Hand-over after the visit to the fire brigade

They need a radio-controlled, battery-driven tracked robot with a water cannon, to work where a crew can't stand. Hoses from a pumper feed it. We expect to build 120 a year. It is a middle-priced product: brigades compare quotes, but won't accept a machine that fails at a fire.

**Water**
- 40 L/s at 0.8 MPa at the cannon, reaching about 50 m; solid jet to fog by remote.
- Aim at least 40° to each side, and from level up to 70°. Full flow is wanted at every angle.
- Two 65 mm hoses on 2.5 inch NH threads. Their spare nozzles use the same thread.
- A 2 kg foam tube must fit on the nozzle.
- If power fails, the aim must hold, and the crew must be able to open the water and aim by hand.

**Vehicle**
- Passes an 850 mm doorway; at most 1.7 m long with a hose plugged in; at most 300 kg dry.
- Stowed height at most 1.15 m, yet the driver wants to look from at least 1.15 m.
- 80 mm under the hull, standing unladen. It crosses rubble and charged hoses.
- At least 1.4 m/s; 1,900 N of pull for dragging hoses; 100 kg on the deck.
- Two hours a call-out, half an hour of it pulling hard.

**Surroundings**
- IP65. Radiant heat at close range, also after a power failure.
- Emergency stop on the vehicle. Fuses must be reachable without heavy lifting.

We have a normal machine builder's shop for sheet, welding, machining and painting. Foundries, moulders, forges, printing bureaus, electronics assemblers and catalogue suppliers are within reach.

**Design reasoning**

## The jet decides the vehicle

At 0.8 MPa the water leaves at √(2 × 800,000 / 1,000) = 40 m/s, so 40 L/s pushes back with 40 × 40 = 1,600 N. The tilt axis is 535 mm above the ground.

I design for 250 kg. The centre of mass should lie about 236 mm ahead of the last road wheels, which gives 250 × 9.81 × 0.236 = 579 N m against rearing.

| Jet | Moment about the last road wheels |
|---|---|
| Level, 40 L/s | 1,600 × 0.535 = 856 N m: it rears |
| Level, 30 L/s (900 N) | 900 × 0.535 = 481 N m: it stands |
| 25° up, 40 L/s | 1,450 × 0.535 − 676 × 0.455 = 468 N m: it stands |

Full flow when level would need 856 / (9.81 × 0.236) = 370 kg, over the limit. So the controller throttles the main valve below 25°, and lowers the nozzle only once the pressure has fallen. At 25° the tracks need a friction of 1,450 / (2,452 + 676) = 0.46.

Opened by hand, the valve is not throttled, and a level jet would rear the robot beside the crew. Two folding legs must drop and lock without power 300 mm behind the last wheels: 250 × 9.81 × 0.536 = 1,315 N m also bears full flow when level, on ground with a friction of 1,600 / 2,452 = 0.65, which wet ground may not give. While the legs are up, the throttling stays.

## Layout choices

| Question | Chosen | Rejected, and why |
|---|---|---|
| Level jet | Throttling, unless the legs are down | Ballast: 370 kg |
| Jet's line | Through the pan axis, by a pipe that loops round the far side | A 30 mm offset: 1,450 N × 0.03 m = 44 N m, more than the pan drive's 42 |
| Aim drive | Worm, which holds without power | Spur gears: need a brake, and a release for hand aiming |
| View | Camera mast with 300 mm lift | Fixed mast: with lenses at 1.15 m the head's top is at 1.19 m |
| Track motors | Lengthwise, on right-angle reducers | Crosswise: each motor is 292 mm long, and only 388 mm lies between the walls |
| Running gear | Sprung arms | Fixed wheels: a hose lifts the hull onto a few of them |

The width adds up as 396 for the tub, twice 24 for the gap and twice 148 for the tracks: 740 mm. The sprocket covers and their screws add twice 14.5: 769 mm. The battery fills the bow, where its weight works against the recoil.

The hull is an open tub under a lift-off deck shell. A closed box would trap the battery. Two ribs carry the recoil from the deck to the shell's cheeks, which stand on 10 mm rails.

## Keeping the tracks on the ground

Each side has three trailing arms, and a front bogie that carries a road wheel and the idler. The arms' dampers have 35 mm of stroke. The middle springs give 53 N/mm. The rear arm and the bogie get 69 N/mm, for the recoil and the track's pull.

In the 25° case I estimate 1,280 N on each last wheel and almost nothing on the front two; this is to be tested. A rock that pushes the rear arm to its stop loads the wheel more: 69 N/mm × 38 mm × 0.86 = 2,250 N. At the axle's 17 mm shoulder that gives 2,250 × 32 / 481 = 150 MPa in S355 with the load in the wheel's middle, but 2,250 × 56 / 481 = 262 MPa with the rock under the outer disc alone. The notch and the end screw's pull come on top: the shoulder needs a radius, and its fatigue must be worked out.

## Track drive

Each motor gives 5.7 N m × 25 × 0.9 = 128 N m. On the 114.6 mm pitch radius, both tracks pull 2,240 N rated, and 3,050 N at the 175 N m peak, for which the drives are set to 62 A. Rolling loss, about 5% of the weight, takes 120 N and leaves 2,120. Reducers of 22:1 would leave 1,850 N, 50 too few. At 3,000 rpm the robot does 1.44 m/s.

The shaft has its own bearings, so track tension stays off the reducer. With both runs at a peak of 1.53 kN, the outer 6207 carries 3.05 × 97.5 / 45 = 6.6 kN, against a static rating of about 15. The same pull acts 98 mm outside the tub's 4 mm wall and bends it with 299 N m; that is to be tested.

A bare sprocket can draw in a hand. A 4 mm plate covers each one, on two posts from the rail, 5 mm outside the track's edge. It hides the places where the belt runs on and off, but for a gap of up to about 15 mm at the lower run. A finger fits in there, so a rubber skirt, not yet in the model, must close it.

## Waterway and swivels

The bore is 65 mm throughout, where 40 L/s runs at 12 m/s. Pan and tilt share one swivel design. Pressure and flow push it apart with 0.8 × π/4 × 75² + 40 × 12 = 4.0 kN; its 61915 bearing may take 4.8 of pure thrust. With the jet's bending added, it is to be tested.

| Axis | Needs | Has |
|---|---|---|
| Tilt | About 24 N m, taking 8 kg of nozzle at 0.18 m and the 2 kg foam tube at 0.5 m, plus seal friction | 2 × 48 × 0.44 = 42 N m |
| Pan | Friction, still to be measured, and the turret's weight on a slope | 42 N m |
| Mast lift | About 4 kg, 40 N | 120 N, limited to 150 to spare fingers |
| Nozzle sleeve | Seal friction, to be measured | 300 N |

The worm's lead angle of 4.8° holds at a friction above 0.08. Each worm has a hand knob with a 22 mm hexagon. The main valve shuts when power fails; the same spanner opens it in ten turns through the deck hatch.

Cooling water is tapped ahead of the valve's disc and passes a normally open solenoid valve to a sprinkler. It therefore runs without power and with the jet off.

## Materials and processes at 120 a year

| Family | Material | Process | What it asks of the shape |
|---|---|---|---|
| Tub, shell, column, sprocket covers | S235, mostly 3 and 4 mm | Laser, brake, weld, powder coat | One inside bend radius, 4 mm; threads masked |
| Rails, arms, brackets | S355, 8 to 15 mm | Laser, then ream or tap | Flat outlines |
| Sprockets | Wear steel, 12 mm | Laser | No machined teeth |
| Fork and four elbows | Stainless 304 | Investment casting, milled faces | Bends in one parting plane; soluble core |
| Swivel tails | Stainless 304 | Turned | Hollow bar |
| Worms; pivot stubs | Stainless 420 | Turned, hardened, ground | Ground journals |
| Worm wheels | Phosphor bronze | Turned, hobbed | Straight-through teeth |
| Wheels, swivel housings, camera head | 6061-T6 | Turned or milled | Bores reached from open faces |
| Drive shafts | 42CrMo4 | Turned, milled | Closed keyseats |
| Tyres | Natural rubber | Moulded | Parting at a shoulder |

The elbows bend at radii of 41 to 72 mm with a 65 mm bore, too tight for ordinary tube bending. Casting also takes in the swivel caps and flanges.

Tracks, gear motors, actuators, battery, dampers, bearings, valves, cameras and couplings are bought. The track's lugs must be checked against its supplier's drawing before sprockets are cut.

## Cables and hoses

Power runs in 25 mm² from a 125 A fuse on the battery through isolator and contactor, then in 10 mm² to each track drive. The stop button opens the contactor: the brakes close and the main valve shuts, while the spray runs on. All leads between tub and shell share one keyed plug under the deck hatch. Two looms and the spray hose hang in loops, with slack for the full pan range.

## Building and servicing it

1. Weld the tub; fit rails, drives, suspension and electrics.
2. Weld the shell and fit its waterway. Build the monitor on the bench, then bolt it on from below; add the mast.
3. Lower the shell onto the rails and screw it down. Fit the tracks with the idlers drawn back, and then the sprocket covers. Join the plug and close the deck hatch.

The fuse box has a small hatch of its own. The battery and the track motors come out only with the shell off; I accept that for a stiff, sealed deck. Cheeks and bosses are drilled together, so each shell belongs to its tub.

## Check against the brief

| Target | Verdict |
|---|---|
| 40 L/s at every angle | Missed below 25°: 30 L/s; 40 needs the legs, and ground that grips. Above that, flow and pipe losses to be tested |
| 50 m reach; jet to fog | To be tested |
| Aim 40° each side, 0 to 70° | Met: 47.5°, and 0 to 80° |
| Hoses, spare nozzles | Met for the threads, 2.5 inch NH; each hose needs a quick coupling's tail, or a female end |
| 2 kg foam tube | To be tested: it has to clamp on the nozzle's plain 128 mm rim, and seal friction is unknown |
| Power failure | Missed below 25°, where opening by hand is safe only with the legs, and if the robot doesn't slide. Above that, hand opening and aiming are provided; holding under vibration to be tested |
| 850 mm door; 1.7 m length | Met: 769 mm over the sprocket covers; 1.51 m |
| 300 kg | 250 kg estimated; the pieces may add up to about 275. To be weighed, with the legs |
| Stowed 1.15 m; view from 1.15 m | Met: 1.04 m over the antennas; lenses at 1.29 m |
| 80 mm clearance | Met unladen: 91 mm under the drain plug |
| Rubble and hoses | To be tested, also for stones caught behind the sprocket covers, and for their lower edges: these lie 46 mm above the ground, lower than a charged 65 mm hose stands, and may chafe it unless the rubber skirt takes their place |
| 1.4 m/s | 1.44 m/s at 3,000 rpm: to be measured with the battery low |
| 1,900 N pull | The motors leave 2,120 N after rolling loss; needs a friction of 0.77. To be tested |
| 100 kg on deck | To be tested |
| Two hours | To be tested: 48 V × 90 A for half an hour is 2.2 kWh and 240 W of 24 V loads take 0.5, which leaves about 1.2 of 3.84 kWh for light driving |
| IP65, radiant heat | Heat missed for the camera head, which stands above the spray and needs a spray nozzle of its own, and for the column's top and the antennas, which that nozzle must wet too. The rest is to be tested |
| Stop; fuses | Met for the stop and the fuse box. The battery's main fuse lies below the water pipe, under the deck hatch: access to be tested |
| Middle price | Not costed: parts and hours must be priced before release |

Other weak spots:
- The tyres pass the end springs by only 0.7 mm and may brush them on the bump stop: the wheels' inner discs and tyres must become narrower.
- The sprocket covers stand out beyond the tracks, and can catch on a door frame: they need slanted ends.
- The peak pull in reverse bottoms the bogie's damper: a stiffer spring or less current in reverse has to prevent it.
- The worm wheels, cut without a throat, are wearing parts; a life test must set when to change them.

The model has neither the legs, nor the head's nozzle, nor the covers' rubber skirts. Next:

1. Legs: work out their hinges, their latch and what drops them without power, clear of the tracks and the hoses. Test with a level jet on wet ground.
2. Head's nozzle: work out its place and its feed, and check that it wets the antennas, the column's top, and the head over the whole lift, and that the sprinkler keeps its flow.
3. Track drive: measure the pull and the speed.

All three hold up the release.

design.py (build123d, millimetres) builds the pieces and their assembly, and ends with product, the parts list, where each made piece names the folder of its shop programs. Its other words: bodies: what moves as one, the first standing still; joins: how the copies of a body hold; joints: a tree, each at 0 in the pose drawn; stops: copies that meet at the end of a range; loops: pins that close a linkage; couples: gears, screws, belts and cables; springs: their two ends; cables: drawn only; order: each copy with the way it comes from, and how far; show: about six seconds of the product at work; carries: the load of its use; yearly: how many are made in a year; spec: the ratings, loads, sizes and flows of such a product; drives: what moves each axis; tools: tool points with their payload. Part 1 of 5:

FILE: design.py
"""Tracked firefighting robot with an electric water monitor and a lifting camera mast.

x points to the rear and z up; the robot's left side is -y. A size that ends in _W is a distance from the centre plane.
"""

import math
from collections import defaultdict
from contextlib import contextmanager

from build123d import *


def sin(degrees):
    return math.sin(math.radians(degrees))


def cos(degrees):
    return math.cos(math.radians(degrees))


def polar(radius, degrees, centre=(0, 0)):
    return centre[0] + radius * cos(degrees), centre[1] + radius * sin(degrees)


def bearing_to(a, b):
    return math.degrees(math.atan2(b[1] - a[1], b[0] - a[0]))


# ISO metric threads and their clearance holes
PITCH = {3: 0.5, 4: 0.7, 5: 0.8, 6: 1, 8: 1.25, 10: 1.5, 12: 1.75, 20: 2.5}
CLEAR = {3: 3.4, 4: 4.5, 5: 5.5, 6: 6.6, 8: 9, 10: 11, 12: 13}
LEAD_IN = 0.5
SEAT_FIT, SHAFT_FIT = 0.02, 0.01  # the interference of a bearing's outer ring (N7) and of its inner ring (k5)
AXLE_PLAY = 0.015  # a wheel's inner rings stand still, and slide on their axle (g6)
DOWEL_D, DOWEL_FIT = 6, 0.02  # the interference of an m6 pin in a hole reamed to N7

PAN, TILT, LIFT = 20, 53, 100
PAN_LIMIT, TILT_LIMIT, LIFT_STROKE, SLEEVE_STROKE = 47.5, 80, 300, 25

# Tub
SHEET, BEND_R = 3, 4
TUB_W, TUB_WALL = 198, 4
INSIDE_W = TUB_W - TUB_WALL
TUB_FRONT, TUB_REAR, FLOOR_Z, TUB_TOP = -478, 490, 95, 278
LEDGE_X, LEDGE_Z = 438, 256
BELLY = [(TUB_FRONT, TUB_TOP), (TUB_FRONT, 170), (-400, FLOOR_Z), (455, FLOOR_Z), (TUB_REAR, 135), (TUB_REAR, LEDGE_Z - SHEET)]
STOP_AT = (466, -160)
ISOLATOR_AT, CHARGE_AT, BREATHER_AT, TOW_AT = (-42, 212), (42, 212), (0, 228), (0, 168)  # y and z on the rear wall
DRAIN_AT, PANEL_HOLE = (410, 0), 22.4
TOW_BLOCK = (120, 50, 30)

# Deck shell
SKIRT_GAP, SKIRT_PLAY = 3, 1.5  # from the skirt to the tub's wall, and to the bosses' ends: room for the welders' error
SEAL_T, SEAL_SQUEEZED, FRAME_WIDTH = 5, 3.5, 14  # the tub's rim presses into a foam strip under the shell's frame
SKIRT_SPIGOT, SKIRT_BOSS, SKIRT_SLEEVE = 12, 12, 8  # each screw comes tight on a sleeve that passes through the cheek
SKIRT_HOLE = 8.5  # cheek and boss are drilled together while the welded shell stands on its rails; the hole may lie 2 off the boss's middle
SHELL_W = TUB_W + SKIRT_GAP
SHELL_FRONT, SHELL_REAR = TUB_FRONT - SKIRT_GAP - SHEET, LEDGE_X + SKIRT_GAP + SHEET
SKIRT_Z, DECK_Z = 260, 378
GLACIS = [(SHELL_FRONT, 288), (-335, DECK_Z)]
SHOULDER = [(170, DECK_Z), (SHELL_REAR, 300)]
SKIRT_SCREWS = [(-373 + 200 * k, 268) for k in range(4)]
SPINE_X, SPINE_W, PEDESTAL_X, RELIEF_X = 181, 64, 340, 330
HATCH_AT, HATCH_SIZE, HATCH_OPENING, GASKET_T = (105, 135), (168, 120), (128, 84), 2  # over the fuses, on the right shoulder
HATCH_SCREWS = [(x, y) for x in (-73, 0, 73) for y in (-51, 51)]
DECK_HATCH_X, DECK_HATCH_SIZE, DECK_HATCH_OPENING = 75, (174, 380), (134, 340)  # over the main valve, the shell's plug, the battery's fuse and the drives' terminals
DECK_HATCH_SCREWS = [(x, y) for x in (-77, 0, 77) for y in range(-180, 181, 72) if x or abs(y) == 180]
DECK_SLINGS, SPINE_SLINGS = ([(x, -w), (x, w)] for x, w in ((-312, 180), (390, 46)))  # M10 sockets for eye bolts, which lift the shell or the whole robot
NOSE_X, NOSE_END, NOSE_W, NOSE_Z = -478, -388, 97, (343, 349.5)
NOSE_EYES, NOSE_EYE_Z = (0, -62, 62), 317  # camera and two lamps
RIB_X = (-190, -20)
LOOM_SOCKETS, BULKHEAD_AT = [(-74, -182), (-40, -182)], (-57, 182)  # the spray hose comes through the deck on the far side
DISCONNECT_AT, DISCONNECT, DISCONNECT_HOOD = (-120, 332), (120, 44, 30), (92, 40, 55)  # on the pipe rib; every lead between tub and shell goes through it
DISCONNECT_SCREWS = [(-53, 12), (53, 12)]
ANTENNA_X, ANTENNA_W, ANTENNA_Z, ANTENNA_BOSS_D = 378, 160, 360, 38

# Track: 148 x 60, with one row of drive lugs
TRACK_W, TRACK_WIDTH, TRACK_PITCH, TRACK_BELT, TRACK_TREAD = 296, 148, 60, 12, 8
TRACK_BOWS = (900, 3000, 2600, 0, 0, 0)  # radii of the runs from the sprocket forward: the stiff rubber arches over the rollers
LUG_BASE, LUG_TOP, LUG_HEIGHT, LUG_WIDTH = 28, 14, 22, 28
HORN_HEIGHT, HORN_GAP, HORN_MOUTH = 10, 14, 20  # each lug ends in two horns, which straddle the sprocket's rim

# Running gear, from the tub outward
RAIL_T, BRACKET_T, ARM_T = 10, 8, 10
RAIL_W = TUB_W + RAIL_T
RAIL_X, RAIL_Z, RAIL_STEP = (-398, 320), (148, SKIRT_Z), (-345, 215)  # the deck shell's cheeks stand on the rails
ARM_W = 222
HUB_D, HUB_LENGTH, HUB_SPIGOT, HUB_PCD, HUB_CAP_T = 72, 30, 43, 56, 11
STUB_D, STUB_COLLAR, STUB_COLLAR_T, HUB_NIPPLE = 30, 56, 4, 16
BUSH_D, BUSH_LENGTH, BUSH_FLANGE, BUSH_FLANGE_T = 34, 16, 42, 2  # two to a hub, 42 over both: 15 MPa at their edges with the damper on its stop
PIVOT_WASHER_T, PIVOT_PLAY, PIVOT_CLIP = 2.5, 0.2, (28.6, 1.5)  # groove diameter and thickness of a circlip DIN 471 30
HUB_BACK = ARM_W - RAIL_W - STUB_COLLAR_T - BUSH_FLANGE_T
WHEEL_W, WHEEL_SPAN, WHEEL_DISC, WHEEL_RECESS = TRACK_W - 32, 64, 16, 2
WHEEL_D, IDLER_D, ROLLER_D, TYRE_T = 110, 125, 76, 6
WHEEL_CAP_D, WHEEL_CAP_T, WHEEL_PCD = 58, 9, 46
AXLE_D, AXLE_SEAT = 17, 22
WHEEL_Z = WHEEL_D / 2 + TRACK_BELT + TRACK_TREAD
PIVOTS = [(-233 + 195 * k, 174) for k in range(3)]
ARM_AXLE, ARM_EYE = (120, WHEEL_Z - PIVOTS[0][1]), (106, -78)
BRACKET_SCREWS = [(x, z) for x in (54, 81) for z in (-9, 25)]
BOGIE, FRONT_WHEEL, IDLER = (-311, 140), (-393, WHEEL_Z), (-469, 221)
ROLLERS = [(-60, 302), (172, 302)]
ROLLER_SCREWS = [(-14, -70), (14, -70)]
SLIDE_ANGLE, SLIDE_SCREWS, SLIDE_BACK, SLIDE_OUT = -55, (72, 100), 30, 12  # track tensioner; both screws lie in the open between idler and wheel
SLIDE_T, SLIDE_TAIL = 15, 32  # the idler overhangs its slide, and bears both runs' pull in reverse
JACK_LUG, JACK_AT, JACK_ASIDE, JACK_LENGTH = 64, 106, 31, 70  # along the slide from the idler, and beside it
JACK = polar(JACK_ASIDE, SLIDE_ANGLE + 90, polar(JACK_AT, SLIDE_ANGLE, IDLER))

# Coil-over dampers
DAMPER_LENGTH, DAMPER_STROKE, BOGIE_STROKE, REBOUND = 150, 35, 25, 6  # the robot's weight takes up the rebound
EYE_D, EYE_WIDTH, EYE_PIN = 14, 16, 16.6
DAMPER_W = ARM_W + ARM_T + EYE_PIN / 2
SPRING_BORE, SPRING_SEATS, SEAT_D = 32, (22, 118), 44
SPRINGS = {  # wire, active coils and free length
    "Spring": (6.5, 6, 102),  # 53 N/mm, and 664 MPa on the stop
    "End spring": (7, 6, 105),  # 69 N/mm, and 756 MPa on the stop: the rear arm bears the recoil, and the bogie the track's pull
}
ARM_TOP = polar(DAMPER_LENGTH, 85, ARM_EYE)
BOGIE_TOP = (PIVOTS[0][0], PIVOTS[0][1] + ARM_TOP[1])
BOGIE_EYE = polar(DAMPER_LENGTH, 204, BOGIE_TOP)

# Track drive
SPROCKET, SPROCKET_TEETH = (424, 163), 12
SPROCKET_R = SPROCKET_TEETH * TRACK_PITCH / math.tau - TRACK_BELT / 2
SPROCKET_T, SPROCKET_BORE, SPROCKET_PCD, END_PLATE_T = 12, 60, 86, 8
SPROCKET_WINDOW = (64, 16, 26)  # a window's radius, its width, and the degrees between its round ends
COVER_W, COVER_T, COVER_POSTS = TRACK_W + TRACK_WIDTH / 2 + 5, 4, [(306, 248), (232, 246)]  # the first post stands on the rail, and the second on the last spring bracket
COVER_FOOT = (COVER_POSTS[1][0] - PIVOTS[-1][0], COVER_POSTS[1][1] - PIVOTS[-1][1])
COVER_POST, COVER_STUD = COVER_W - RAIL_W, 9
DRIVE_HUB_BOSS, DRIVE_HUB_FLANGE, DRIVE_HUB_LENGTH = 14, 10, 58
DRIVE_HUB_W = TRACK_W - SPROCKET_T / 2 - DRIVE_HUB_FLANGE - DRIVE_HUB_BOSS
DRIVE_PILOT, DRIVE_PCD, DRIVE_FLANGE, DRIVE_SEAL = 85, 106, 12, (119, 1.5)
DRIVE_SPIGOT, DRIVE_WALL_HOLE = 4, DRIVE_PILOT + 1.5  # the housing's pilot passes clear through the wall, and centres in the gear motor's flange
DRIVE_BEARINGS = (-DRIVE_SPIGOT, 41)  # from the tub's inside face
DRIVE_NOSE = DRIVE_HUB_W - INSIDE_W
DRIVE_KEYS = [(-42, 28), (DRIVE_NOSE + 25, 30)]  # middle of the key, shaft diameter
MOTOR_INSET, MOTOR_FRAME, MOTOR_LENGTH = 66, 100, 344
MOTOR_SCREWS, MOTOR_PADS = [(0, -51), (0, 51)], (20, 200)  # the gear motor lies on two pads, and two screws of its own keep it on the wall while the housing is off

# Waterway: 65 mm bore
BORE, PIPE_OD, CAST_OD, CAST_BLEND, INLET_Z = 65, 70, 75, 1.5, 320
JOINT_D, JOINT_T, JOINT_R = 116, 12, 51  # flanges meet metal to metal
JOINT_HOLES, JOINT_DOWEL = [polar(JOINT_R, 60 * k) for k in range(-2, 3)], polar(JOINT_R, 180)  # riser to return bend; the dowel lies inside the bend
JOINT_PILOT, JOINT_SPIGOT, JOINT_GLAND = 76, 2.5, 2.3  # the spigot squeezes an O-ring 70 x 3
FORK_OUTSIDE, FORK_INSIDE = ([polar(JOINT_R, a + s * 22.5) for a in (first, first + 180) for s in (-1, 1)] for first in (90, 0))  # the screws behind the legs go in from the hull
FORK_X = SHELL_REAR + JOINT_T
FORK_APEX, FORK_ANGLE, FORK_DROOP, FORK_LEG, FORK_OD, FORK_COLLAR = 14, 27, 5, 100, 76, 88
HOSE_THREAD, HOSE_PITCH = 78, 25.4 / 7.5  # 2.5 inch NH fire-hose thread
NIPPLE_COLLAR, NIPPLE_LENGTH, CHECK_LENGTH, COUPLING_LENGTH = 14, 42, 180, 56
DECK_BEND, DECK_LEG, SOCKET, FORK_SOCKET, PIPE_SOCKET, SOCKET_BLEND = 41, 69, 8, 5, 3, 0.5
DECK_PILOT, DECK_PILOT_T = 82, 2.5
MAIN_X, MAIN_LENGTH, MAIN_DISC, MAIN_PORT = 24, 122, 49, (79, 48)  # main valve, from its outlet; the spray's port, along and across, lies ahead of the disc
SPINDLE_AT, SPINDLE_D, SPINDLE_HEAD, SPINDLE_RATIO = (MAIN_X + MAIN_DISC + 12, 120), 10, 26, 40  # its hand spindle ends just above the deck hatch
GROMMET_HOLE = SPINDLE_HEAD + 10
HOSE_D, HOSE_BORE, HOSE_BEND_Z, FERRULE_D, FERRULE_END = 12, 6, 14, 16, 28  # the spray hose and its fittings
GRIP_LENGTH, GRIP_GAP = 60, 3  # a clamp joins each end of the valve to its pipe, and the gap takes up the welder's error

# Swivel, the same for pan and tilt
TAIL_D, TAIL_FLANGE_D, TAIL_FLANGE_T, TAIL_PCD, TAIL_PLUG, TAIL_END, TAIL_SEAT_T = 75, 112, 10, 100, 11, 83, 14
PAN_SCREWS, TILT_SCREWS = ([polar(TAIL_PCD / 2, bend + 60 * k) for k in range(1, 6)] for bend in (0, 90))  # they go into the tail from behind, round the elbow's bend
TAIL_SEALS, SEAL_GROOVE, SEAL_WIDTH = (-6.5, 78), 70.2, 4
SWIVEL_BEARINGS, SWIVEL_SEAT = (16, 58), 95 - SEAT_FIT
THRUST_SEAT, THRUST_WIDTH = 105 - SEAT_FIT, 16  # the first bearing, a 61915, takes the water's thrust: 4.0 kN of the 4.8 that it may
HOUSING_D, HOUSING_BORE, HOUSING_Z, CAP_TOP = 130, 106, (11, 78), 88
CAP_HOLES = [polar(59, a) for a in (-80, -10, 100, 170)]
MODULE, WHEEL_TEETH, WHEEL_FACE, WORM_D, WORM_X, WORM_Z = 2, 48, 14, 24, 60.2, 45
WORM_ANGLE = math.degrees(math.asin(MODULE / WORM_D))
WORM_LEAD = math.pi * MODULE / cos(WORM_ANGLE)
WORM_HALF, WORM_SEAT, WORM_ROOT, WORM_GAP, WORM_BORE = 19, 37, 19.2, 1.4, 32 - SEAT_FIT
BOSS_HALF, BOSS_SIDE, BOSS_HOLES, WORM_CAP_T, GEARMOTOR_LENGTH = 57, 50, 39, 6, 95
DOG_ANGLES = (0, 2 * PAN_LIMIT - TILT_LIMIT)  # tilt takes both pins and both magnets, and pan, whose range is wider, the first of each
MAGNET_ANGLES, MAGNET_D, MAGNET_LENGTH, MAGNET_R = [120 + angle for angle in DOG_ANGLES], 5, 8, 41.5  # in tooth gaps
SWITCH_LEAD = 5  # a Hall switch trips so many degrees before a magnet reaches it, and is set by screwing it in or out
SWITCH_ANGLES = [MAGNET_ANGLES[0] + s * (PAN_LIMIT + SWITCH_LEAD) for s in (-1, 1)]
OVERRUN, STOP_PIN, STOP_R, DOG_TIP = 2, 18, 60, 63  # pins in the tail's rim meet pins in the housing 2 degrees past the switches
STOP_HOLES = [polar(STOP_R, s * (PAN_LIMIT + OVERRUN + math.degrees(math.asin(DOWEL_D / STOP_R)))) for s in (-1, 1)]
WEEP_D, WEEP_ANGLE, WEEP_Z = 3, -100, 70  # water that passes the O-ring runs out here, and not into the gears
SPLITTER, SPLITTER_X, SPLITTER_SCREW = (22, 76, 18), 77, 28  # cable splitter

# Monitor; turret sizes from the pan axis at deck level, barrel sizes from the tilt axis
PAN_X, TILT_X, TILT_Z, TILT_Y = -116, -62, 157, 62
RISER_BEND, RISER_ANGLE, RISER_REACH, RETURN_BEND = 66, 45, 82, 50
RETURN_X = polar(RETURN_BEND, RISER_ANGLE + 90, polar(RISER_REACH + JOINT_T, RISER_ANGLE))[0] + RETURN_BEND
RETURN_Y, RETURN_R = TILT_Y + CAP_TOP, (RETURN_X - TILT_X) / 2
SPRAY_AT, GAUGE_AT = (polar(RETURN_R, angle, (TILT_X + RETURN_R, RETURN_Y)) for angle in (45, 135))  # the pressure is read ten bores behind the main valve
SPRAY_Z, SPRAY_STUD = TILT_Z + 50, 9
G14, G14_PITCH, VALVE_HEIGHT, STALK_LENGTH = 13.16, 25.4 / 19, 40, 82  # G1/4
OUTLET_BEND, OUTLET_THREAD = TILT_Y - TAIL_SEAT_T, (62, 82)
BARREL_D, BARREL_START, BARREL_THREAD, BARREL_END, WASHER_T = 76, 60, 66, 305, 5
VANES, VANE_T, VANE_LENGTH, VANE_TOE, STEM_D = 4, 2, 110, 10, 14
SADDLE_AT, SADDLE_T, SADDLE_BLOCK = 104, 30, 24
SLEEVE_START, SLEEVE_END, SLEEVE_D, MOUTH_D, YOKE_AT, YOKE_T, FOG_TEETH = 245, 340, 88, 128, 250.5, 5, 24
BAFFLE_AT, BARREL_SEAL, BARREL_GROOVE = 296, 291, 70.8  # the O-ring is squeezed by 13%, and runs in silicone grease
WEAR_RINGS, WEAR_ROOT, WEAR_WIDTH = (251, 299), 73, 5.6
ACTUATOR_X, LAMP_X, CAMERA_X = 60, 125, -108
LAMP_SCREWS, CAMERA_SCREWS = [(78, -14), (78, 14)], [(-58, -14), (-58, 14)]

# Mast
MAST_Y, MAST_HALF, MAST_X, MAST_TOP, FOOT_T = -148, 42, (224, 336), 895, 6
MAST_FRONT = [(MAST_X[0], DECK_Z + FOOT_T), (MAST_X[0], 785), (206, MAST_TOP)]
FOOT_X, FOOT_Y = (178, 338), (-196, 55)
FOOT_BOLTS = [(204, -172), (204, 30), (314, 30), (314, -86)]
MAST_GLANDS = [(276, MAST_Y), (316, MAST_Y - 12)]
MAST_PLUG_Z = 422
MAST_SCREWS = [(324, 498 + 117 * k) for k in range(4)]
BLOCK_T, BLOCK_SCREWS = 30, [(228, 880), (324, 880)]
ROD_X, GUIDE_X, GUIDE_D, GUIDE_BUSH_D, GUIDE_BUSH_LENGTH, LIFT_D, LIFT_PCD = 248, 302, 32, 42, 110, 40, 52
MAST_CAP_X, MAST_CAP_HALF, MAST_CAP_T, MAST_CAP_POCKET = (194, 348), 47, 28, 20
MAST_CAP_Z = MAST_TOP + 5 + LIFT
HEAD_POST, GUIDE_LENGTH = 27, 484
HEAD_Z = MAST_CAP_Z + MAST_CAP_T + HEAD_POST
HEAD_X, HEAD_LENGTH, HEAD_HALF, HEAD_HEIGHT, HEAD_FLOOR, LENS_Z = 253, 170, 41, 80, 14, 39
HEAD_SCREWS = [(x, z) for x in (-77, 77) for z in (8, 62)]

# Electrics
BAR_T, BATTERY_BARS, TRAY_BARS, STRAP_HOLE_W, POST_W = 8, (-347, -110), (85, 330), 183, 62
BAR_Z = FLOOR_Z + SHEET + BAR_T
BATTERY_X, BATTERY_SIZE = -206, (395, 330, 165)  # fills the bow, where its weight works against the recoil
PAD_T, PAD_SQUEEZED = 3, 2.4
TERMINALS, TERMINAL_Z, PLUS_Y, TERMINAL_FUSE = BATTERY_X + BATTERY_SIZE[0] / 2 + 14, 245, -15, 24  # the face of the battery's terminal block; the main fuse sits on its plus
POST_HEIGHT, TRAY_X, TRAY_W, TRAY_T = 110, (62, 352), 180, 4
TRAY_Z = BAR_Z + POST_HEIGHT + TRAY_T
BOARD_AT, BOARD_SIZE, BOARD_T, BOARD_LIFT = (160, 0), (120, 160), 1.6, 8
BOARD_HOLES = [(x, y) for x in (-55, 55) for y in (-75, 0, 75)]
UNITS = {  # on the tray: places, and length, width and height of the case
    "Track drive": ([(160, -140), (160, 140)], (130, 72, 40)),
    "Converter": ([(273, -55)], (70, 74, 32)),
    "Radio": ([(300, -138)], (70, 64, 26)),
    "Contactor": ([(272, 42)], (46, 46, 42)),
    "Fuse": ([(300, 138)], (70, 64, 28)),
}
EAR = 7


def height(line, x):
    """The height of a straight line of the side view at x."""
    (x0, z0), (x1, z1) = line
    return z0 + (z1 - z0) * (x - x0) / (x1 - x0)


def shifted(points, by, way=1):
    return [(x + way * by[0], z + way * by[1]) for x, z in points]


def circle_of(count, pcd, start=0):
    return [polar(pcd / 2, start + 360 * k / count) for k in range(count)]


def frame(origin, z_dir, x_dir):
    return Plane(origin, x_dir=x_dir, z_dir=z_dir).location


def radial(degrees, z, r):
    return Plane((*polar(r, degrees), z), x_dir=(0, 0, 1), z_dir=(*polar(1, degrees), 0))


GLACIS_PLANE = Plane(frame((GLACIS[0][0], 0, GLACIS[0][1]), (-sin(bearing_to(*GLACIS)), 0, cos(bearing_to(*GLACIS))), (cos(bearing_to(*GLACIS)), 0, sin(bearing_to(*GLACIS)))))
SLOPE = -bearing_to(*SHOULDER)
SHOULDER_PLANE = Plane(Pos(SHOULDER[0][0], 0, DECK_Z) * Rot(0, SLOPE, 0))
HATCH, DECK_HATCH = SHOULDER_PLANE.location * Pos(*HATCH_AT), Pos(DECK_HATCH_X, 0, DECK_Z)
BOSS_SCREWS = [(x * BOSS_HOLES / 2, y * BOSS_HOLES / 2) for x in (-1, 1) for y in (-1, 1)]
LOW = (Align.CENTER, Align.CENTER, Align.MIN)


# ---------------------------------------------------------------- sketches and features that many pieces use

def section(*points, lead_in=LEAD_IN):
    """Half section of a round piece from (diameter, z) corners. Each square corner that leads into a fit is chamfered."""
    corners, out = [(d / 2, z) for d, z in points], []
    for k, (r, z) in enumerate(corners):
        a, b = corners[k - 1], corners[(k + 1) % len(corners)]
        along, across = (a, b) if a[0] == r else (b, a)
        dz, dr = along[1] - z, across[0] - r
        square = r > 0 and along[0] == r and across[1] == z and min(abs(dz), abs(dr)) >= 1.9 * lead_in > 0
        if square and not any((q - r) * math.copysign(1, dr) <= 0.1 and (w - z) * dz < 0 for q, w in corners):
            pair = [(r, z + math.copysign(lead_in, dz)), (r + math.copysign(lead_in, dr), z)]
            out += pair if along is a else pair[::-1]
        else:
            out.append((r, z))
    with BuildSketch(Plane.XZ) as sketch:
        Polygon(*out, align=None)
    return sketch.sketch


def corners_at(sketch, points):
    return [v for v in sketch.vertices() if any(math.dist((v.X, v.Y), p) < 0.01 for p in points)]


def folded(points, plane=Plane.XZ):
    """Section of a bent sheet: one face runs through the points, and the metal lies to their left."""
    ways = [bearing_to(a, b) for a, b in zip(points, points[1:])]
    turns = [0, *((b - a + 180) % 360 - 180 for a, b in zip(ways, ways[1:])), 0]
    other = [polar(SHEET / cos(turn / 2), way + 90 + turn / 2, p) for p, way, turn in zip(points, [ways[0], *ways], turns)]
    with BuildSketch(plane) as sketch:
        Polygon(*points, *other[::-1], align=None)
        for p, q, turn in list(zip(points, other, turns))[1:-1]:
            outer, inner = (p, q) if turn > 0 else (q, p)
            fillet(corners_at(sketch, [inner]), BEND_R)
            fillet(corners_at(sketch, [outer]), BEND_R + SHEET)
    return sketch.sketch


def rounded(points, radius, only=None, plane=Plane.XY):
    """A polygon with all its corners rounded, or only those named."""
    with BuildSketch(plane) as sketch:
        Polygon(*points, align=None)
        fillet(corners_at(sketch, only or points), radius)
    return sketch.sketch


def drill(points, d, plane=Plane.XY, depth=None):
    """Holes at points of a plane: through the piece, or to a depth below the plane."""
    with Locations(*[plane.location * Pos(*p) for p in points]):
        if depth:
            Cylinder(d / 2, depth, align=(Align.CENTER, Align.CENTER, Align.MAX), mode=Mode.SUBTRACT)
        else:
            Hole(d / 2)


def tap(points, d, plane, depth):
    """Blind threads, with the tap drill two and a half pitches deeper."""
    drill(points, d, plane, depth)
    drill(points, round(d - PITCH[d], 1), plane, depth + 2.5 * PITCH[d])


def blind(points, d, plane, depth):
    """Blind holes that end in the drill's point."""
    for at in points:
        add(plane.location * Pos(*at) * revolved((0, -depth - 0.3 * d), (d, -depth), (d, 0), (0, 0)), mode=Mode.SUBTRACT)


def disc(d, z0, z1, at=(0, 0), plane=Plane.XY, mode=Mode.ADD):
    with Locations(plane.location * Pos(*at, z0)):
        Cylinder(d / 2, z1 - z0, align=LOW, mode=mode)


def block(xs, ys, zs, mode=Mode.ADD):
    with Locations((sum(xs) / 2, sum(ys) / 2, sum(zs) / 2)):
        Box(abs(xs[1] - xs[0]), abs(ys[1] - ys[0]), abs(zs[1] - zs[0]), mode=mode)


def hexagon(across, z):
    with BuildSketch(Plane.XY.offset(z)) as sketch:
        RegularPolygon(across / 2, 6, major_radius=False)
    return sketch.sketch


def keyseat(shaft_d, z, length, width, depth):
    """A closed keyseat to DIN 6885 A on the +x side of a shaft."""
    with BuildSketch(Plane.YZ.offset(shaft_d / 2 - depth)) as sketch:
        with Locations((0, z)):
            SlotOverall(length, width, rotation=90)
    extrude(sketch.sketch, amount=depth + 1, mode=Mode.SUBTRACT)


# ---------------------------------------------------------------- tub

def make_tub_side():
    with BuildPart() as p:
        extrude(rounded([*BELLY[:-1], (TUB_REAR, LEDGE_Z), (LEDGE_X, LEDGE_Z), (LEDGE_X, TUB_TOP)], BEND_R + SHEET, BELLY[1:-1]), amount=TUB_WALL)
        drill([BOGIE, *PIVOTS], 20.4)
        drill([SPROCKET], DRIVE_WALL_HOLE)
        drill(shifted(MOTOR_SCREWS, SPROCKET), CLEAR[6])
        drill(shifted(circle_of(6, DRIVE_PCD), SPROCKET), CLEAR[8])
        drill(SKIRT_SCREWS, SKIRT_SPIGOT + 0.3)
    return p.part


SKIRT_END = TUB_WALL + SKIRT_GAP - SKIRT_PLAY


def skirt_boss_blank():
    with BuildPart() as p:
        revolve(section((0, -SKIRT_BOSS), (16, -SKIRT_BOSS), (16, 0), (SKIRT_SPIGOT, 0), (SKIRT_SPIGOT, SKIRT_END), (0, SKIRT_END)))
    return p.part


def make_skirt_boss():
    # welded tight in the tub's side; its thread is blind, and is drilled through the shell's cheek
    with BuildPart() as p:
        add(skirt_boss_blank())
        tap([(0, 0)], 6, Plane.XY.offset(SKIRT_END), 11)
    return p.part


def make_tow_block():
    # welded tight behind the rear wall; spreads the drawbar pull and takes the eye in a blind thread
    with BuildPart() as p:
        Box(*TOW_BLOCK, align=(Align.CENTER, Align.CENTER, Align.MAX))
        tap([(0, 0)], 12, Plane.XY, 20)
    return p.part


def make_belly():
    with BuildPart() as p:
        extrude(folded(BELLY), amount=INSIDE_W, both=True)
        rear = Plane.YZ.offset(TUB_REAR)
        drill([ISOLATOR_AT, CHARGE_AT, BREATHER_AT], PANEL_HOLE, rear, SHEET)  # 22 mm panel holes
        drill([DRAIN_AT], PANEL_HOLE)
        drill([TOW_AT], CLEAR[12], rear, SHEET)
    return p.part


def make_ledge():
    with BuildPart() as p:
        extrude(folded([(TUB_REAR, LEDGE_Z), (LEDGE_X, LEDGE_Z), (LEDGE_X, TUB_TOP)]), amount=INSIDE_W, both=True)
        drill([STOP_AT], PANEL_HOLE)  # 22 mm panel hole
    return p.part


def make_floor_bar():
    # stiffens the floor, and takes the battery straps or the tray posts
    with BuildPart() as p:
        block((-15, 15), (-STRAP_HOLE_W - 8, STRAP_HOLE_W + 8), (0, BAR_T))
        drill([(0, s * w) for s in (-1, 1) for w in (STRAP_HOLE_W, POST_W)], 6)
    return p.part


def make_rail():
    (x0, x1), (z0, z1) = RAIL_X, RAIL_Z
    low = BOGIE[1] - 30
    with BuildPart() as p:
        extrude(rounded([(x0, low), (BOGIE[0] + 25, low), (BOGIE[0] + 60, z0), (x1, z0), (x1, z1), (RAIL_STEP[0], z1), RAIL_STEP, (x0, RAIL_STEP[1])], 8), amount=RAIL_T)
        drill([BOGIE, *PIVOTS], 20.4)
        drill([q for at in PIVOTS for q in shifted(BRACKET_SCREWS, at)] + [q for at in ROLLERS for q in shifted(ROLLER_SCREWS, at)], 8)
        drill([BOGIE_TOP, *shifted(PIVOTS, ARM_TOP), *COVER_POSTS], 10)  # the dampers' screws clamp the brackets' fingers to the rail
    return p.part


# ---------------------------------------------------------------- deck shell

def make_deck():
    reach = lambda x: (x - SHOULDER[0][0]) / cos(SLOPE)
    with BuildPart() as p:
        extrude(folded([(SHELL_REAR, SKIRT_Z), *SHOULDER[::-1], *GLACIS[::-1], (SHELL_FRONT, SKIRT_Z)]), amount=SHELL_W, both=True)
        drill([(PAN_X, 0)], DECK_PILOT + 0.3)
        drill(shifted(PAN_SCREWS, (PAN_X, 0)), CLEAR[6])
        drill([*LOOM_SOCKETS, BULKHEAD_AT], PANEL_HOLE)
        drill(DECK_SLINGS, CLEAR[10])
        with BuildSketch(GLACIS_PLANE):  # window under the nose
            with Locations((58, 0)):
                RectangleRounded(82, 2 * NOSE_W - 16, 6)
        extrude(amount=2 * SHEET, both=True, mode=Mode.SUBTRACT)
        start, end = reach(SPINE_X + 10), reach(PEDESTAL_X - 12)  # opening under the spine and the mast
        opening = [(start, SPINE_W), (start, 14 - SHELL_W), (end, 14 - SHELL_W), (end, -SPINE_W), (340, -SPINE_W), (340, SPINE_W)]
        extrude(rounded(opening, 3, opening[1:3], SHOULDER_PLANE), amount=60, both=True, mode=Mode.SUBTRACT)
        drill([(reach(ANTENNA_X), s * ANTENNA_W) for s in (-1, 1)], 20, SHOULDER_PLANE)
        for where, opening, holes in ((HATCH, HATCH_OPENING, HATCH_SCREWS), (DECK_HATCH, DECK_HATCH_OPENING, DECK_HATCH_SCREWS)):
            with BuildSketch(Plane(where)):
                RectangleRounded(*opening, 10)
            extrude(amount=2 * SHEET, both=True, mode=Mode.SUBTRACT)
            drill(holes, CLEAR[5], Plane(where), SHEET)
    return p.part


def hatch_plate(size, holes, t):
    with BuildPart() as p:
        with BuildSketch():
            RectangleRounded(*size, 10)
        extrude(amount=t)
        drill(holes, CLEAR[5])
    return p.part


def gasket(size, opening, holes):
    with BuildPart() as p:
        add(hatch_plate(size, holes, GASKET_T + 0.5))  # squeezed by a fifth
        with BuildSketch():
            RectangleRounded(*opening, 10)
        extrude(amount=SHEET, mode=Mode.SUBTRACT)
    return p.part


def make_hatch():
    return hatch_plate(HATCH_SIZE, HATCH_SCREWS, SHEET)


def make_hatch_gasket():
    return gasket(HATCH_SIZE, HATCH_OPENING, HATCH_SCREWS)


def make_deck_hatch():
    with BuildPart() as p:
        add(hatch_plate(DECK_HATCH_SIZE, DECK_HATCH_SCREWS, SHEET))
        drill(shifted([SPINDLE_AT], (DECK_HATCH_X, 0), -1), GROMMET_HOLE)
    return p.part


def make_deck_hatch_gasket():
    return gasket(DECK_HATCH_SIZE, DECK_HATCH_OPENING, DECK_HATCH_SCREWS)


def rim_strip(t, play):
    """Runs round the inside of the shell's skirt."""
    x0, x1 = SHELL_FRONT + SHEET, SHELL_REAR - SHEET
    with BuildPart() as p:
        with BuildSketch():
            with Locations(((x0 + x1) / 2, 0)):
                Rectangle(x1 - x0 - 2 * play, 2 * (SHELL_W - play))
                RectangleRounded(x1 - x0 - 2 * FRAME_WIDTH, 2 * (SHELL_W - FRAME_WIDTH), 6, mode=Mode.SUBTRACT)
        extrude(amount=t)
    return p.part


def make_seal_frame():
    # the shell is welded round it, so that it sets the width between the cheeks
    return rim_strip(SHEET, 0)


def cheek(top):
    with BuildPart() as p:
        outline = [(SHELL_FRONT, SKIRT_Z), (SHELL_REAR, SKIRT_Z), SHOULDER[1], *top, *GLACIS[::-1]]
        extrude(rounded(outline, BEND_R + SHEET, [SHOULDER[1], top[-1], *GLACIS]), amount=SHEET)
        drill(SKIRT_SCREWS, SKIRT_HOLE)
    return p.part


def make_left_cheek():
    return cheek([(PEDESTAL_X, height(SHOULDER, PEDESTAL_X)), (PEDESTAL_X, DECK_Z)])


def make_right_cheek():
    return cheek([SHOULDER[0]])


def make_spine():
    """Covers the pipe, and stays level under the mast."""
    relief = SPINE_W + SHEET + 0.1  # the pedestal cheek fills it
    with BuildPart() as p:
        extrude(folded([(SHELL_REAR, SKIRT_Z), (SHELL_REAR, DECK_Z), (SPINE_X, DECK_Z)]), amount=SPINE_W, both=True)
        foot = height(SHOULDER, PEDESTAL_X - SHEET)
        extrude(folded([(PEDESTAL_X, foot), (PEDESTAL_X, DECK_Z), (SPINE_X, DECK_Z)], Plane.XZ.offset(relief)), amount=SHELL_W - relief)
        block((SPINE_X, RELIEF_X), (-relief, -SPINE_W), (DECK_Z - SHEET, DECK_Z))
        drill([(0, INLET_Z)], PIPE_OD + 2, Plane.YZ.offset(SHELL_REAR), SHEET)
        drill(shifted(FORK_INSIDE, (0, INLET_Z)), CLEAR[6], Plane.YZ.offset(SHELL_REAR), SHEET)
        drill(FOOT_BOLTS, CLEAR[8])
        drill(MAST_GLANDS, 16.4)
        drill(SPINE_SLINGS, CLEAR[10])
    return p.part


def spine_side(*top):
    """Stands on the shoulder and closes the spine's side; top runs from the rear to the front."""
    x = top[-1][0]
    with BuildPart() as p:
        extrude(rounded([(x, height(SHOULDER, x)), SHOULDER[1], (SHELL_REAR, DECK_Z), *top], BEND_R + SHEET, [(SHELL_REAR, DECK_Z)]), amount=SHEET)
    return p.part


def make_spine_cheek():
    return spine_side((SPINE_X, DECK_Z))


def make_pedestal_cheek():
    return spine_side((RELIEF_X, DECK_Z), (RELIEF_X, DECK_Z - SHEET), (SPINE_X + 14, DECK_Z - SHEET))


def make_nose_hood():
    with BuildPart() as p:
        extrude(folded([(NOSE_END, NOSE_Z[1]), (NOSE_X, NOSE_Z[0]), (NOSE_X, height(GLACIS, NOSE_X + SHEET))]), amount=NOSE_W, both=True)
        drill([(y, NOSE_EYE_Z) for y in NOSE_EYES], 24.4, Plane.YZ.offset(NOSE_X + SHEET), SHEET)
    return p.part


def make_nose_cheek():
    outline = [(NOSE_X, height(GLACIS, NOSE_X)), (NOSE_END, height(GLACIS, NOSE_END)), (NOSE_END, NOSE_Z[1]), (NOSE_X, NOSE_Z[0])]
    with BuildPart() as p:
        extrude(rounded(outline, BEND_R + SHEET, outline[-1:]), amount=SHEET)
    return p.part


def make_deck_rib():
    # carries the recoil to the cheeks
    with BuildPart() as p:
        block((-SHELL_W, SHELL_W), (DECK_Z - 48, DECK_Z - SHEET), (0, TUB_WALL))
    return p.part


def make_pipe_rib():
    # the pipe is welded into its notch
    with BuildPart() as p:
        add(make_deck_rib())
        drill([(0, INLET_Z)], PIPE_OD + 0.4)
        drill(shifted(DISCONNECT_SCREWS, DISCONNECT_AT), 4)
    return p.part


ANTENNA_BOSS_LENGTH = ANTENNA_Z - height(SHOULDER, ANTENNA_X)


def make_antenna_boss():
    with BuildPart() as p:
        disc(ANTENNA_BOSS_D, -10, ANTENNA_BOSS_LENGTH)
        split(bisect_by=Plane(Rot(0, SLOPE, 0)))
        drill([(0, 0)], 12)
    return p.part


# ---------------------------------------------------------------- suspension

STUB_SHANK, STUB_BLEND, JOURNAL_D = 28, 0.3, STUB_D - 0.04
JOURNAL_END = ARM_W - RAIL_W + HUB_LENGTH + BUSH_FLANGE_T + PIVOT_PLAY + PIVOT_WASHER_T
HUB_SCREWS = circle_of(4, HUB_PCD, 45)
HUB_GREASE_SEAT = radial(0, HUB_NIPPLE, HUB_D / 2)


def pivot_stub(stock=0):
    d, land, (root, t) = JOURNAL_D + 2 * stock, STUB_D - 0.1, PIVOT_CLIP
    clip, end = JOURNAL_END + t + 0.1, JOURNAL_END + t + 2.3
    with BuildPart() as p:
        revolve(section((0, -STUB_SHANK), (20, -STUB_SHANK), (20, 0), (STUB_COLLAR, 0), (STUB_COLLAR, STUB_COLLAR_T), (d + 2 * STUB_BLEND, STUB_COLLAR_T),
                        (d, STUB_COLLAR_T + STUB_BLEND), (d, JOURNAL_END), (root, JOURNAL_END), (root, clip), (land, clip), (land, end), (0, end)))
    return p.part


def make_pivot_stub():
    # its collar takes the inner bush's thrust and the lip of a V-ring
    return pivot_stub()


def make_pivot_hub():
    # grease goes in between the two bushes, fills the cap, and drives dirt out under the V-ring's lip
    spigot, bore = HUB_SPIGOT - 0.2, BUSH_D - 0.05
    with BuildPart() as p:
        revolve(section((bore, -HUB_BACK), (spigot, -HUB_BACK), (spigot, ARM_T), (HUB_D, ARM_T), (HUB_D, HUB_LENGTH), (bore, HUB_LENGTH)))
        drill(HUB_SCREWS, CLEAR[6])
        drill([(0, 0)], 8, HUB_GREASE_SEAT, HUB_D / 2 - 10)  # M8 x 1
    return p.part


def cap(d, t, recess_d, recess, pcd, screw):
    with BuildPart() as p:
        revolve(section((recess_d, 0), (d, 0), (d, t - 1.5), (d - 3, t), (0, t), (0, recess), (recess_d, recess)))
        drill(circle_of(4, pcd), CLEAR[screw])
    return p.part


def make_pivot_cap():
    return cap(HUB_D, HUB_CAP_T, BUSH_FLANGE + 2, 9, HUB_PCD, 6)


def make_wheel_cap():
    return cap(WHEEL_CAP_D, WHEEL_CAP_T, 28, 6.5, WHEEL_PCD, 5)


def make_arm():
    with BuildPart() as p:
        with BuildSketch() as outline:
            Circle(HUB_D / 2)
            with Locations(ARM_AXLE):
                Circle(24)
            with Locations(Vector(ARM_AXLE) / 2):
                Rectangle(math.hypot(*ARM_AXLE), 36, rotation=bearing_to((0, 0), ARM_AXLE))
            fillet([v for v in outline.vertices() if len([e for e in outline.edges().filter_by(GeomType.LINE) if e.distance_to(v) < 0.01])], 12)
        extrude(amount=ARM_T)
        drill([(0, 0)], HUB_SPIGOT)
        drill(circle_of(4, HUB_PCD), 6)
        drill([ARM_AXLE], AXLE_SEAT)
        drill([ARM_EYE], 10)
    return p.part


def make_bogie():
    """Carries the front road wheel and the idler's slide."""
    outline = [(-320, 160), (-352, 166), (-356, 198), (-381, 198), (-393, 178), (-428, 184), (-452, 167), (-450, 138), (-420, 100), (-417, 52), (-370, 52), (-363, 104), (-320, 116)]
    with BuildPart() as p:
        extrude(rounded(shifted(outline, BOGIE, -1), 10, shifted(outline[1:-1], BOGIE, -1)), amount=ARM_T)
        disc(HUB_D, 0, ARM_T)
        drill([(0, 0)], HUB_SPIGOT)
        drill(circle_of(4, HUB_PCD, 45), 6)
        drill(shifted([FRONT_WHEEL], BOGIE, -1), AXLE_SEAT)
        drill(shifted([BOGIE_EYE], BOGIE, -1), 10)
        drill(shifted([polar(s, SLIDE_ANGLE, IDLER) for s in SLIDE_SCREWS], BOGIE, -1), 10)
        drill(shifted([JACK], BOGIE, -1), 14)
    return p.part


def make_idler_slide():
    # the slot lets the idler go back to fit the track, and further out as it stretches; the jack screw pushes the lug
    near, far, lug = SLIDE_SCREWS[0] - SLIDE_BACK, SLIDE_SCREWS[1] + SLIDE_OUT, JACK_ASIDE + 7
    outline = [(0, -19), (far - 30, -19), (far, -SLIDE_TAIL / 2), (far, SLIDE_TAIL / 2), (far - 30, 19), (JACK_LUG, 19), (JACK_LUG, lug), (JACK_LUG - 12, lug), (JACK_LUG - 28, 19), (0, 19)]
    with BuildPart() as p:
        extrude(rounded(outline, 4, outline[5:-1]), amount=SLIDE_T)
        disc(48, 0, SLIDE_T)
        disc(SLIDE_TAIL, 0, SLIDE_T, (far, 0))
        drill([(0, 0)], AXLE_SEAT)
        with BuildSketch():
            with Locations(((near + far) / 2, 0)):
                SlotCenterToCenter(far - near, CLEAR[10])
        extrude(amount=SLIDE_T, mode=Mode.SUBTRACT)
    return p.part


JACK_Z = 8


def jack_post_blank():
    with BuildPart() as p:
        revolve(section((0, -ARM_T), (13.95, -ARM_T), (13.95, 0), (20, 0), (20, 17), (0, 17)))
    return p.part


def make_jack_post():
    with BuildPart() as p:
        add(jack_post_blank())
        drill([(0, JACK_Z)], 8, Plane.YZ)
    return p.part


def bracket(front):
    x, z = ARM_TOP
    reach = [(43, z - 22), (-13, z - 13), (-13, z + 12)] if front else [(43, z + 12)]
    with BuildPart() as p:
        extrude(rounded([(43, -20), (92, -20), (92, z - 20), (x + 13, z - 12), (x + 13, z + 12), *reach[::-1]], 6), amount=BRACKET_T)
        drill(BRACKET_SCREWS, CLEAR[8])
        drill([ARM_TOP, (0, z) if front else COVER_FOOT], 10.2)  # the middle bracket's second hole stays empty
    return p.part


def make_spring_bracket():
    return bracket(False)


def make_twin_bracket():
    return bracket(True)


def make_roller_bracket():
    with BuildPart() as p:
        outline = [(-27, -86), (27, -86), (27, -54), (22, -44), (22, 22), (-22, 22), (-22, -44), (-27, -54)]
        extrude(rounded(outline, 8), amount=BRACKET_T)
        drill([(0, 0)], AXLE_SEAT)
        drill(ROLLER_SCREWS, CLEAR[8])
    return p.part


def axle(back, t):
    """Put through its plate from behind, and welded on both faces; back is the plate's inner face."""
    shoulder = WHEEL_W - back
    end, seat, neck, d = shoulder + WHEEL_SPAN - 0.5, AXLE_SEAT - 0.05, AXLE_SEAT - 0.4, AXLE_D - AXLE_PLAY
    with BuildPart() as p:
        revolve(section((0, -2.5), (28, -2.5), (28, 0), (seat, 0), (seat, t), (neck, t + 1), (neck, shoulder), (d, shoulder), (d, end), (0, end)))
        tap([(0, 0)], 10, Plane.XY.offset(end), 19)
    return p.part


def make_axle():
    return axle(ARM_W, ARM_T)


def make_roller_axle():
    return axle(RAIL_W, BRACKET_T)


def make_bearing_spacer():
    # the axle's end screw clamps both inner rings through it, so that no force goes through the balls
    length = WHEEL_SPAN - 20
    with BuildPart() as p:
        revolve(section((AXLE_D + 0.3, 0), (22, 0), (22, length), (AXLE_D + 0.3, length), lead_in=0.3))
    return p.part


def twin_wheel(d, waist):
    """Two discs that straddle the track's lugs, with seats for two 6003-2RS bearings."""
    face = WHEEL_SPAN
    rim, inner, outer = face + WHEEL_RECESS, WHEEL_DISC, WHEEL_SPAN - WHEEL_DISC
    bore, seat = 24 if waist < 36 else 28, 35 - SEAT_FIT
    with BuildPart() as p:
        revolve(section((seat, 0), (d, 0), (d, inner), (waist, inner), (waist, outer), (d, outer), (d, rim), (WHEEL_CAP_D + 0.2, rim), (WHEEL_CAP_D + 0.2, face),
                        (seat, face), (seat, face - 10), (bore, face - 10), (bore, 10.2), (seat, 10.2)))
        drill(circle_of(4, WHEEL_PCD), 5, Plane.XY.offset(face), face - outer)
    return p.part


def make_road_wheel():
    return twin_wheel(WHEEL_D - 2 * TYRE_T, 38)


def make_idler():
    with BuildPart() as p:
        face, seat = ARM_T + WHEEL_SPAN, 35 - SEAT_FIT
        rim, inner, outer = face + WHEEL_RECESS, WHEEL_DISC, WHEEL_SPAN - WHEEL_DISC
        revolve(section((seat, 0), (IDLER_D, 0), (IDLER_D, inner), (62, inner), (62, outer), (IDLER_D, outer), (IDLER_D, rim - 8), (IDLER_D - 28, rim),
                        (WHEEL_CAP_D + 0.2, rim), (WHEEL_CAP_D + 0.2, face), (seat, face), (seat, face - 10), (28, face - 10), (28, ARM_T + 10.2), (seat, ARM_T + 10.2)))
        tap(circle_of(4, WHEEL_PCD), 5, Plane.XY.offset(face), 13)
    return p.part


def make_return_roller():
    return twin_wheel(ROLLER_D, 30)

def make_tyre():
    with BuildPart() as p:
        d = WHEEL_D - 2 * TYRE_T
        revolve(section((d, 0), (WHEEL_D - 3, 0), (WHEEL_D, 1.5), (WHEEL_D, WHEEL_DISC - 1.5), (WHEEL_D - 3, WHEEL_DISC), (d, WHEEL_DISC), lead_in=0))
    return p.part


POST_COLLAR = ARM_W + ARM_T - RAIL_W - BRACKET_T


def make_damper_post():
    end = POST_COLLAR + EYE_PIN
    with BuildPart() as p:
        revolve(section((10.2, 0), (24, 0), (24, POST_COLLAR), (EYE_D - 0.06, POST_COLLAR), (EYE_D - 0.06, end), (10.2, end), lead_in=0.3))
    return p.part


def make_damper_sleeve():
    with BuildPart() as p:
        revolve(section((10.2, 0), (EYE_D - 0.06, 0), (EYE_D - 0.06, EYE_PIN), (10.2, EYE_PIN), lead_in=0.3))
    return p.part


SEAT_T, SEAT_SPIGOT, SEAT_THREAD, SEAT_LOCK = 8, 3, 28, 45


def make_spring_seat():
    """Screws on the damper's body and sets the preload: M28 x 1.5, with holes for a hook spanner and a thread for its locking screw."""
    with BuildPart() as p:
        revolve(section((SEAT_THREAD, -SEAT_T), (SEAT_D, -SEAT_T), (SEAT_D, 0), (SPRING_BORE - 0.4, 0), (SPRING_BORE - 0.4, SEAT_SPIGOT), (SEAT_THREAD, SEAT_SPIGOT)))
        for angle in (0, 90, 180, 270):
            drill([(0, 0)], 4, radial(angle, -SEAT_T / 2, SEAT_D / 2), 9)
        drill([(0, 0)], 3, radial(SEAT_LOCK, -SEAT_T / 2, SEAT_D / 2), 9)
    return p.part


def coil(name):
    # silicon-chromium wire with closed and ground ends, shot-peened, and preset by pressing it solid
    return ring(SPRING_BORE, SPRING_BORE + 2 * SPRINGS[name][0], SPRING_SEATS[1] - SPRING_SEATS[0])


def make_spring():
    return coil("Spring")


def make_end_spring():
    return coil("End spring")


# ---------------------------------------------------------------- track drive, along z from the tub's inside face

SHAFT_END = DRIVE_NOSE + DRIVE_HUB_LENGTH - 1
SPROCKET_SCREWS = circle_of(6, SPROCKET_PCD, 30)


def make_drive_shaft():
    shoulder, a, b, d = DRIVE_BEARINGS[0] - 2, DRIVE_BEARINGS[0] + 17, DRIVE_BEARINGS[1], 35 + SHAFT_FIT
    with BuildPart() as p:
        revolve(section((0, -80), (26, -80), (27.97, -77), (27.97, shoulder), (d, shoulder), (d, a), (44, a), (44, b), (d, b), (d, DRIVE_NOSE),
                        (29.97, DRIVE_NOSE), (29.97, SHAFT_END), (0, SHAFT_END)))
        tap([(0, 0)], 12, Plane.XY.offset(SHAFT_END), 25)
        for z, seat in DRIVE_KEYS:
            keyseat(seat, z, 36, 8, 4)
    return p.part


SCREW_POCKETS, SCREW_POCKET = [Plane((*at, TUB_WALL), x_dir=(1, 0, 0), z_dir=(0, 0, -1)) for at in MOTOR_SCREWS], (12, 4)


def make_bearing_housing():
    # seats for two 6207 bearings and a 35 x 52 x 7 shaft seal; an O-ring 118 x 2 lies on a step outside the screws, squeezed by a quarter
    ring_d, ring_z = DRIVE_SEAL[0], TUB_WALL + DRIVE_SEAL[1]
    flange, floor, end, pilot = TUB_WALL + DRIVE_FLANGE, DRIVE_BEARINGS[1] + 17, DRIVE_NOSE - 2, DRIVE_PILOT - 0.03
    with BuildPart() as p:
        revolve(section((72 - SEAT_FIT, -DRIVE_SPIGOT), (pilot, -DRIVE_SPIGOT), (pilot, TUB_WALL), (ring_d, TUB_WALL), (ring_d, ring_z), (126, ring_z), (126, flange),
                        (88, flange), (88, end - 4), (80, end), (52, end), (52, end - 7), (49, end - 7), (49, floor), (72 - SEAT_FIT, floor)))
        drill(circle_of(6, DRIVE_PCD), CLEAR[8])
        for face in SCREW_POCKETS:  # over the heads of the gear motor's own screws
            blind([(0, 0)], SCREW_POCKET[0], face, SCREW_POCKET[1])
    return p.part


def make_sprocket_hub():
    back, seat, end = DRIVE_HUB_BOSS, DRIVE_HUB_BOSS + DRIVE_HUB_FLANGE, DRIVE_HUB_LENGTH
    with BuildPart() as p:
        revolve(section((30, 0), (SPROCKET_BORE - 0.8, 0), (SPROCKET_BORE - 0.8, back), (110, back), (110, seat), (SPROCKET_BORE - 0.8, seat), (SPROCKET_BORE - 0.8, end), (30, end)))
        drill(SPROCKET_SCREWS, 8)
        block((0, 18.3), (-4, 4), (0, end), Mode.SUBTRACT)  # keyway to DIN 6885
    return p.part


def make_end_plate():
    return ring(CLEAR[12], 46, END_PLATE_T)


def make_cover_post():
    return make_standoff(10, 19, COVER_POST, COVER_STUD)


def make_short_cover_post():
    # its stud passes through the spring bracket into the rail
    return make_standoff(10, 19, COVER_POST - BRACKET_T, COVER_STUD + BRACKET_T)


def make_sprocket_cover():
    """Stands beside the track's edge, and hides the places where the track runs on and off the sprocket."""
    outline = [(30, 104), (-130, 160), (-175, 95), (-206, 95), (-206, 69), (-84, -118), (0, -108)]  # leaves the shell's last skirt screw in the open
    with BuildPart() as p:
        with BuildSketch():
            Circle(SPROCKET_R + 6)
            add(rounded(outline, 8, outline[1:-1]))
        extrude(amount=COVER_T)
        drill(shifted(COVER_POSTS, SPROCKET, -1), CLEAR[10])
    return p.part


def make_sprocket():
    """Its teeth push the feet of the track's lugs; the last road wheel's two discs pass on either side of it as the arm rises."""
    root, base, top = SPROCKET_R - LUG_HEIGHT + HORN_HEIGHT - 2, LUG_BASE / 2 + 3, LUG_TOP / 2 + 4.5
    gap = [(root, -top), (SPROCKET_R + 1, -base), (SPROCKET_R + 1, base), (root, top)]
    radius, width, arc = SPROCKET_WINDOW
    with BuildPart() as p:
        with BuildSketch():
            Circle(SPROCKET_R)
            with PolarLocations(0, SPROCKET_TEETH):
                add(rounded(gap, 5, [gap[0], gap[3]]), mode=Mode.SUBTRACT)
            with PolarLocations(0, 6):
                SlotArc(Edge.make_three_point_arc(*(polar(radius, a) for a in (-arc / 2, 0, arc / 2))), width, mode=Mode.SUBTRACT)
        extrude(amount=SPROCKET_T)
        drill([(0, 0)], SPROCKET_BORE)
        drill(SPROCKET_SCREWS, CLEAR[8])
    return p.part


# ---------------------------------------------------------------- waterway

def pipe(path, d):
    with BuildPart() as p:
        with BuildSketch(Plane(path @ 0, z_dir=path % 0)):
            Circle(d / 2)
        sweep(path=path)
    return p.part


def course(plane, start, heading, *legs):
    """A centre line in a plane: a number is a straight, and (radius, degrees) a bend to the left."""
    with BuildLine(plane) as line:
        for leg in legs:
            if isinstance(leg, tuple):
                radius, turn = leg
                centre = polar(radius, heading + 90, start)
                middle, end = (polar(radius, heading - 90 + share * turn, centre) for share in (0.5, 1))
                ThreePointArc(start, middle, end)
                heading += turn
            else:
                end = polar(leg, heading, start)
                Line(start, end)
            start = end
    return line.wire()


def cast_outside(path, *flanges):
    """A cast pipe with its flanges, blended where they meet."""
    with BuildPart() as p:
        add([pipe(path, CAST_OD), *flanges])
        fillet([e for e in p.edges().filter_by(GeomType.CIRCLE) if abs(e.radius - CAST_OD / 2) < 0.01 and any(f.distance_to(e) < 0.01 for f in flanges)], CAST_BLEND)
    return p.part


def flange(d, t, plane):
    return plane.location * revolved((0, -t), (d, -t), (d, 0), (0, 0))


def cap_flange(plane):
    return plane.location * revolved((0, HOUSING_Z[1]), (HOUSING_D, HOUSING_Z[1]), (HOUSING_D, CAP_TOP - 2), (HOUSING_D - 4, CAP_TOP), (0, CAP_TOP))


def weld_socket(plane, depth, past=0):
    """The room for a pipe's end, as it is cast."""
    with BuildPart() as p:
        disc(PIPE_OD + 0.2, -depth, past)
        fillet(p.edges().sort_by(Axis.Z)[0], SOCKET_BLEND)
    return plane.location * p.part


def tail_seat(plane, holes, mouth=0):
    """The bore that takes a swivel's tail, and the holes for its screws; mouth is the height of the O-ring's lead-in."""
    add(plane.location * revolved((0, mouth), (TAIL_D + 2.1, mouth), (TAIL_D + 0.1, mouth - 1), (TAIL_D + 0.1, -TAIL_PLUG - 0.5), (0, -TAIL_PLUG - 0.5)), mode=Mode.SUBTRACT)
    drill(holes, CLEAR[6], plane, TAIL_SEAT_T)


def revolved(*points):
    with BuildPart() as p:
        revolve(section(*points, lead_in=0))
    return p.part


CAP_BORES = [(SWIVEL_SEAT, SWIVEL_BEARINGS[1] + 10), (91, SWIVEL_BEARINGS[1] + 14), (TAIL_D + 0.1, TAIL_END + 1.5)]  # diameter and floor
CAP_PILOT = HOUSING_BORE - 0.06


def swivel_cap(plane):
    """Closes a housing: a pilot, the upper bearing's seat, and the bore in which the tail's O-ring turns."""
    (a, za), (b, zb), (c, zc) = CAP_BORES
    z0, z1 = SWIVEL_BEARINGS[1], HOUSING_Z[1]
    add(plane.location * revolved((0, z0), (CAP_PILOT - 1, z0), (CAP_PILOT, z0 + 0.5), (CAP_PILOT, z1), (0, z1)))
    bores = revolved((0, z0), (a + 1, z0), (a, z0 + 0.5), (a, za), (b, za), (b, zb), (c + 2, zb), (c, zb + 1), (c, zc), (BORE, zc), (BORE, CAP_TOP), (0, CAP_TOP))
    add(plane.location * bores, mode=Mode.SUBTRACT)
    drill(CAP_HOLES, CLEAR[6], plane.offset(CAP_TOP), CAP_TOP - z1)
    drill([(0, 0)], WEEP_D, Plane(plane.location * radial(WEEP_ANGLE, WEEP_Z, CAP_PILOT / 2).location), 9)


# Each elbow is built with its bend in the XY plane, where its die parts.
DECK_FACE = Plane((0, 0, 0), x_dir=(1, 0, 0), z_dir=(0, 1, 0))
DECK_END = Plane((DECK_LEG, INLET_Z - DECK_Z + SHEET, 0), x_dir=(0, 1, 0), z_dir=(1, 0, 0))


def deck_course(past=0):
    return course(Plane.XY, (0, past), -90, TAIL_SEAT_T + past, (DECK_BEND, 90), DECK_LEG - DECK_BEND + past)


def deck_outside():
    return cast_outside(deck_course(), flange(TAIL_FLANGE_D, TAIL_SEAT_T, DECK_FACE), flange(80, 10, DECK_END))
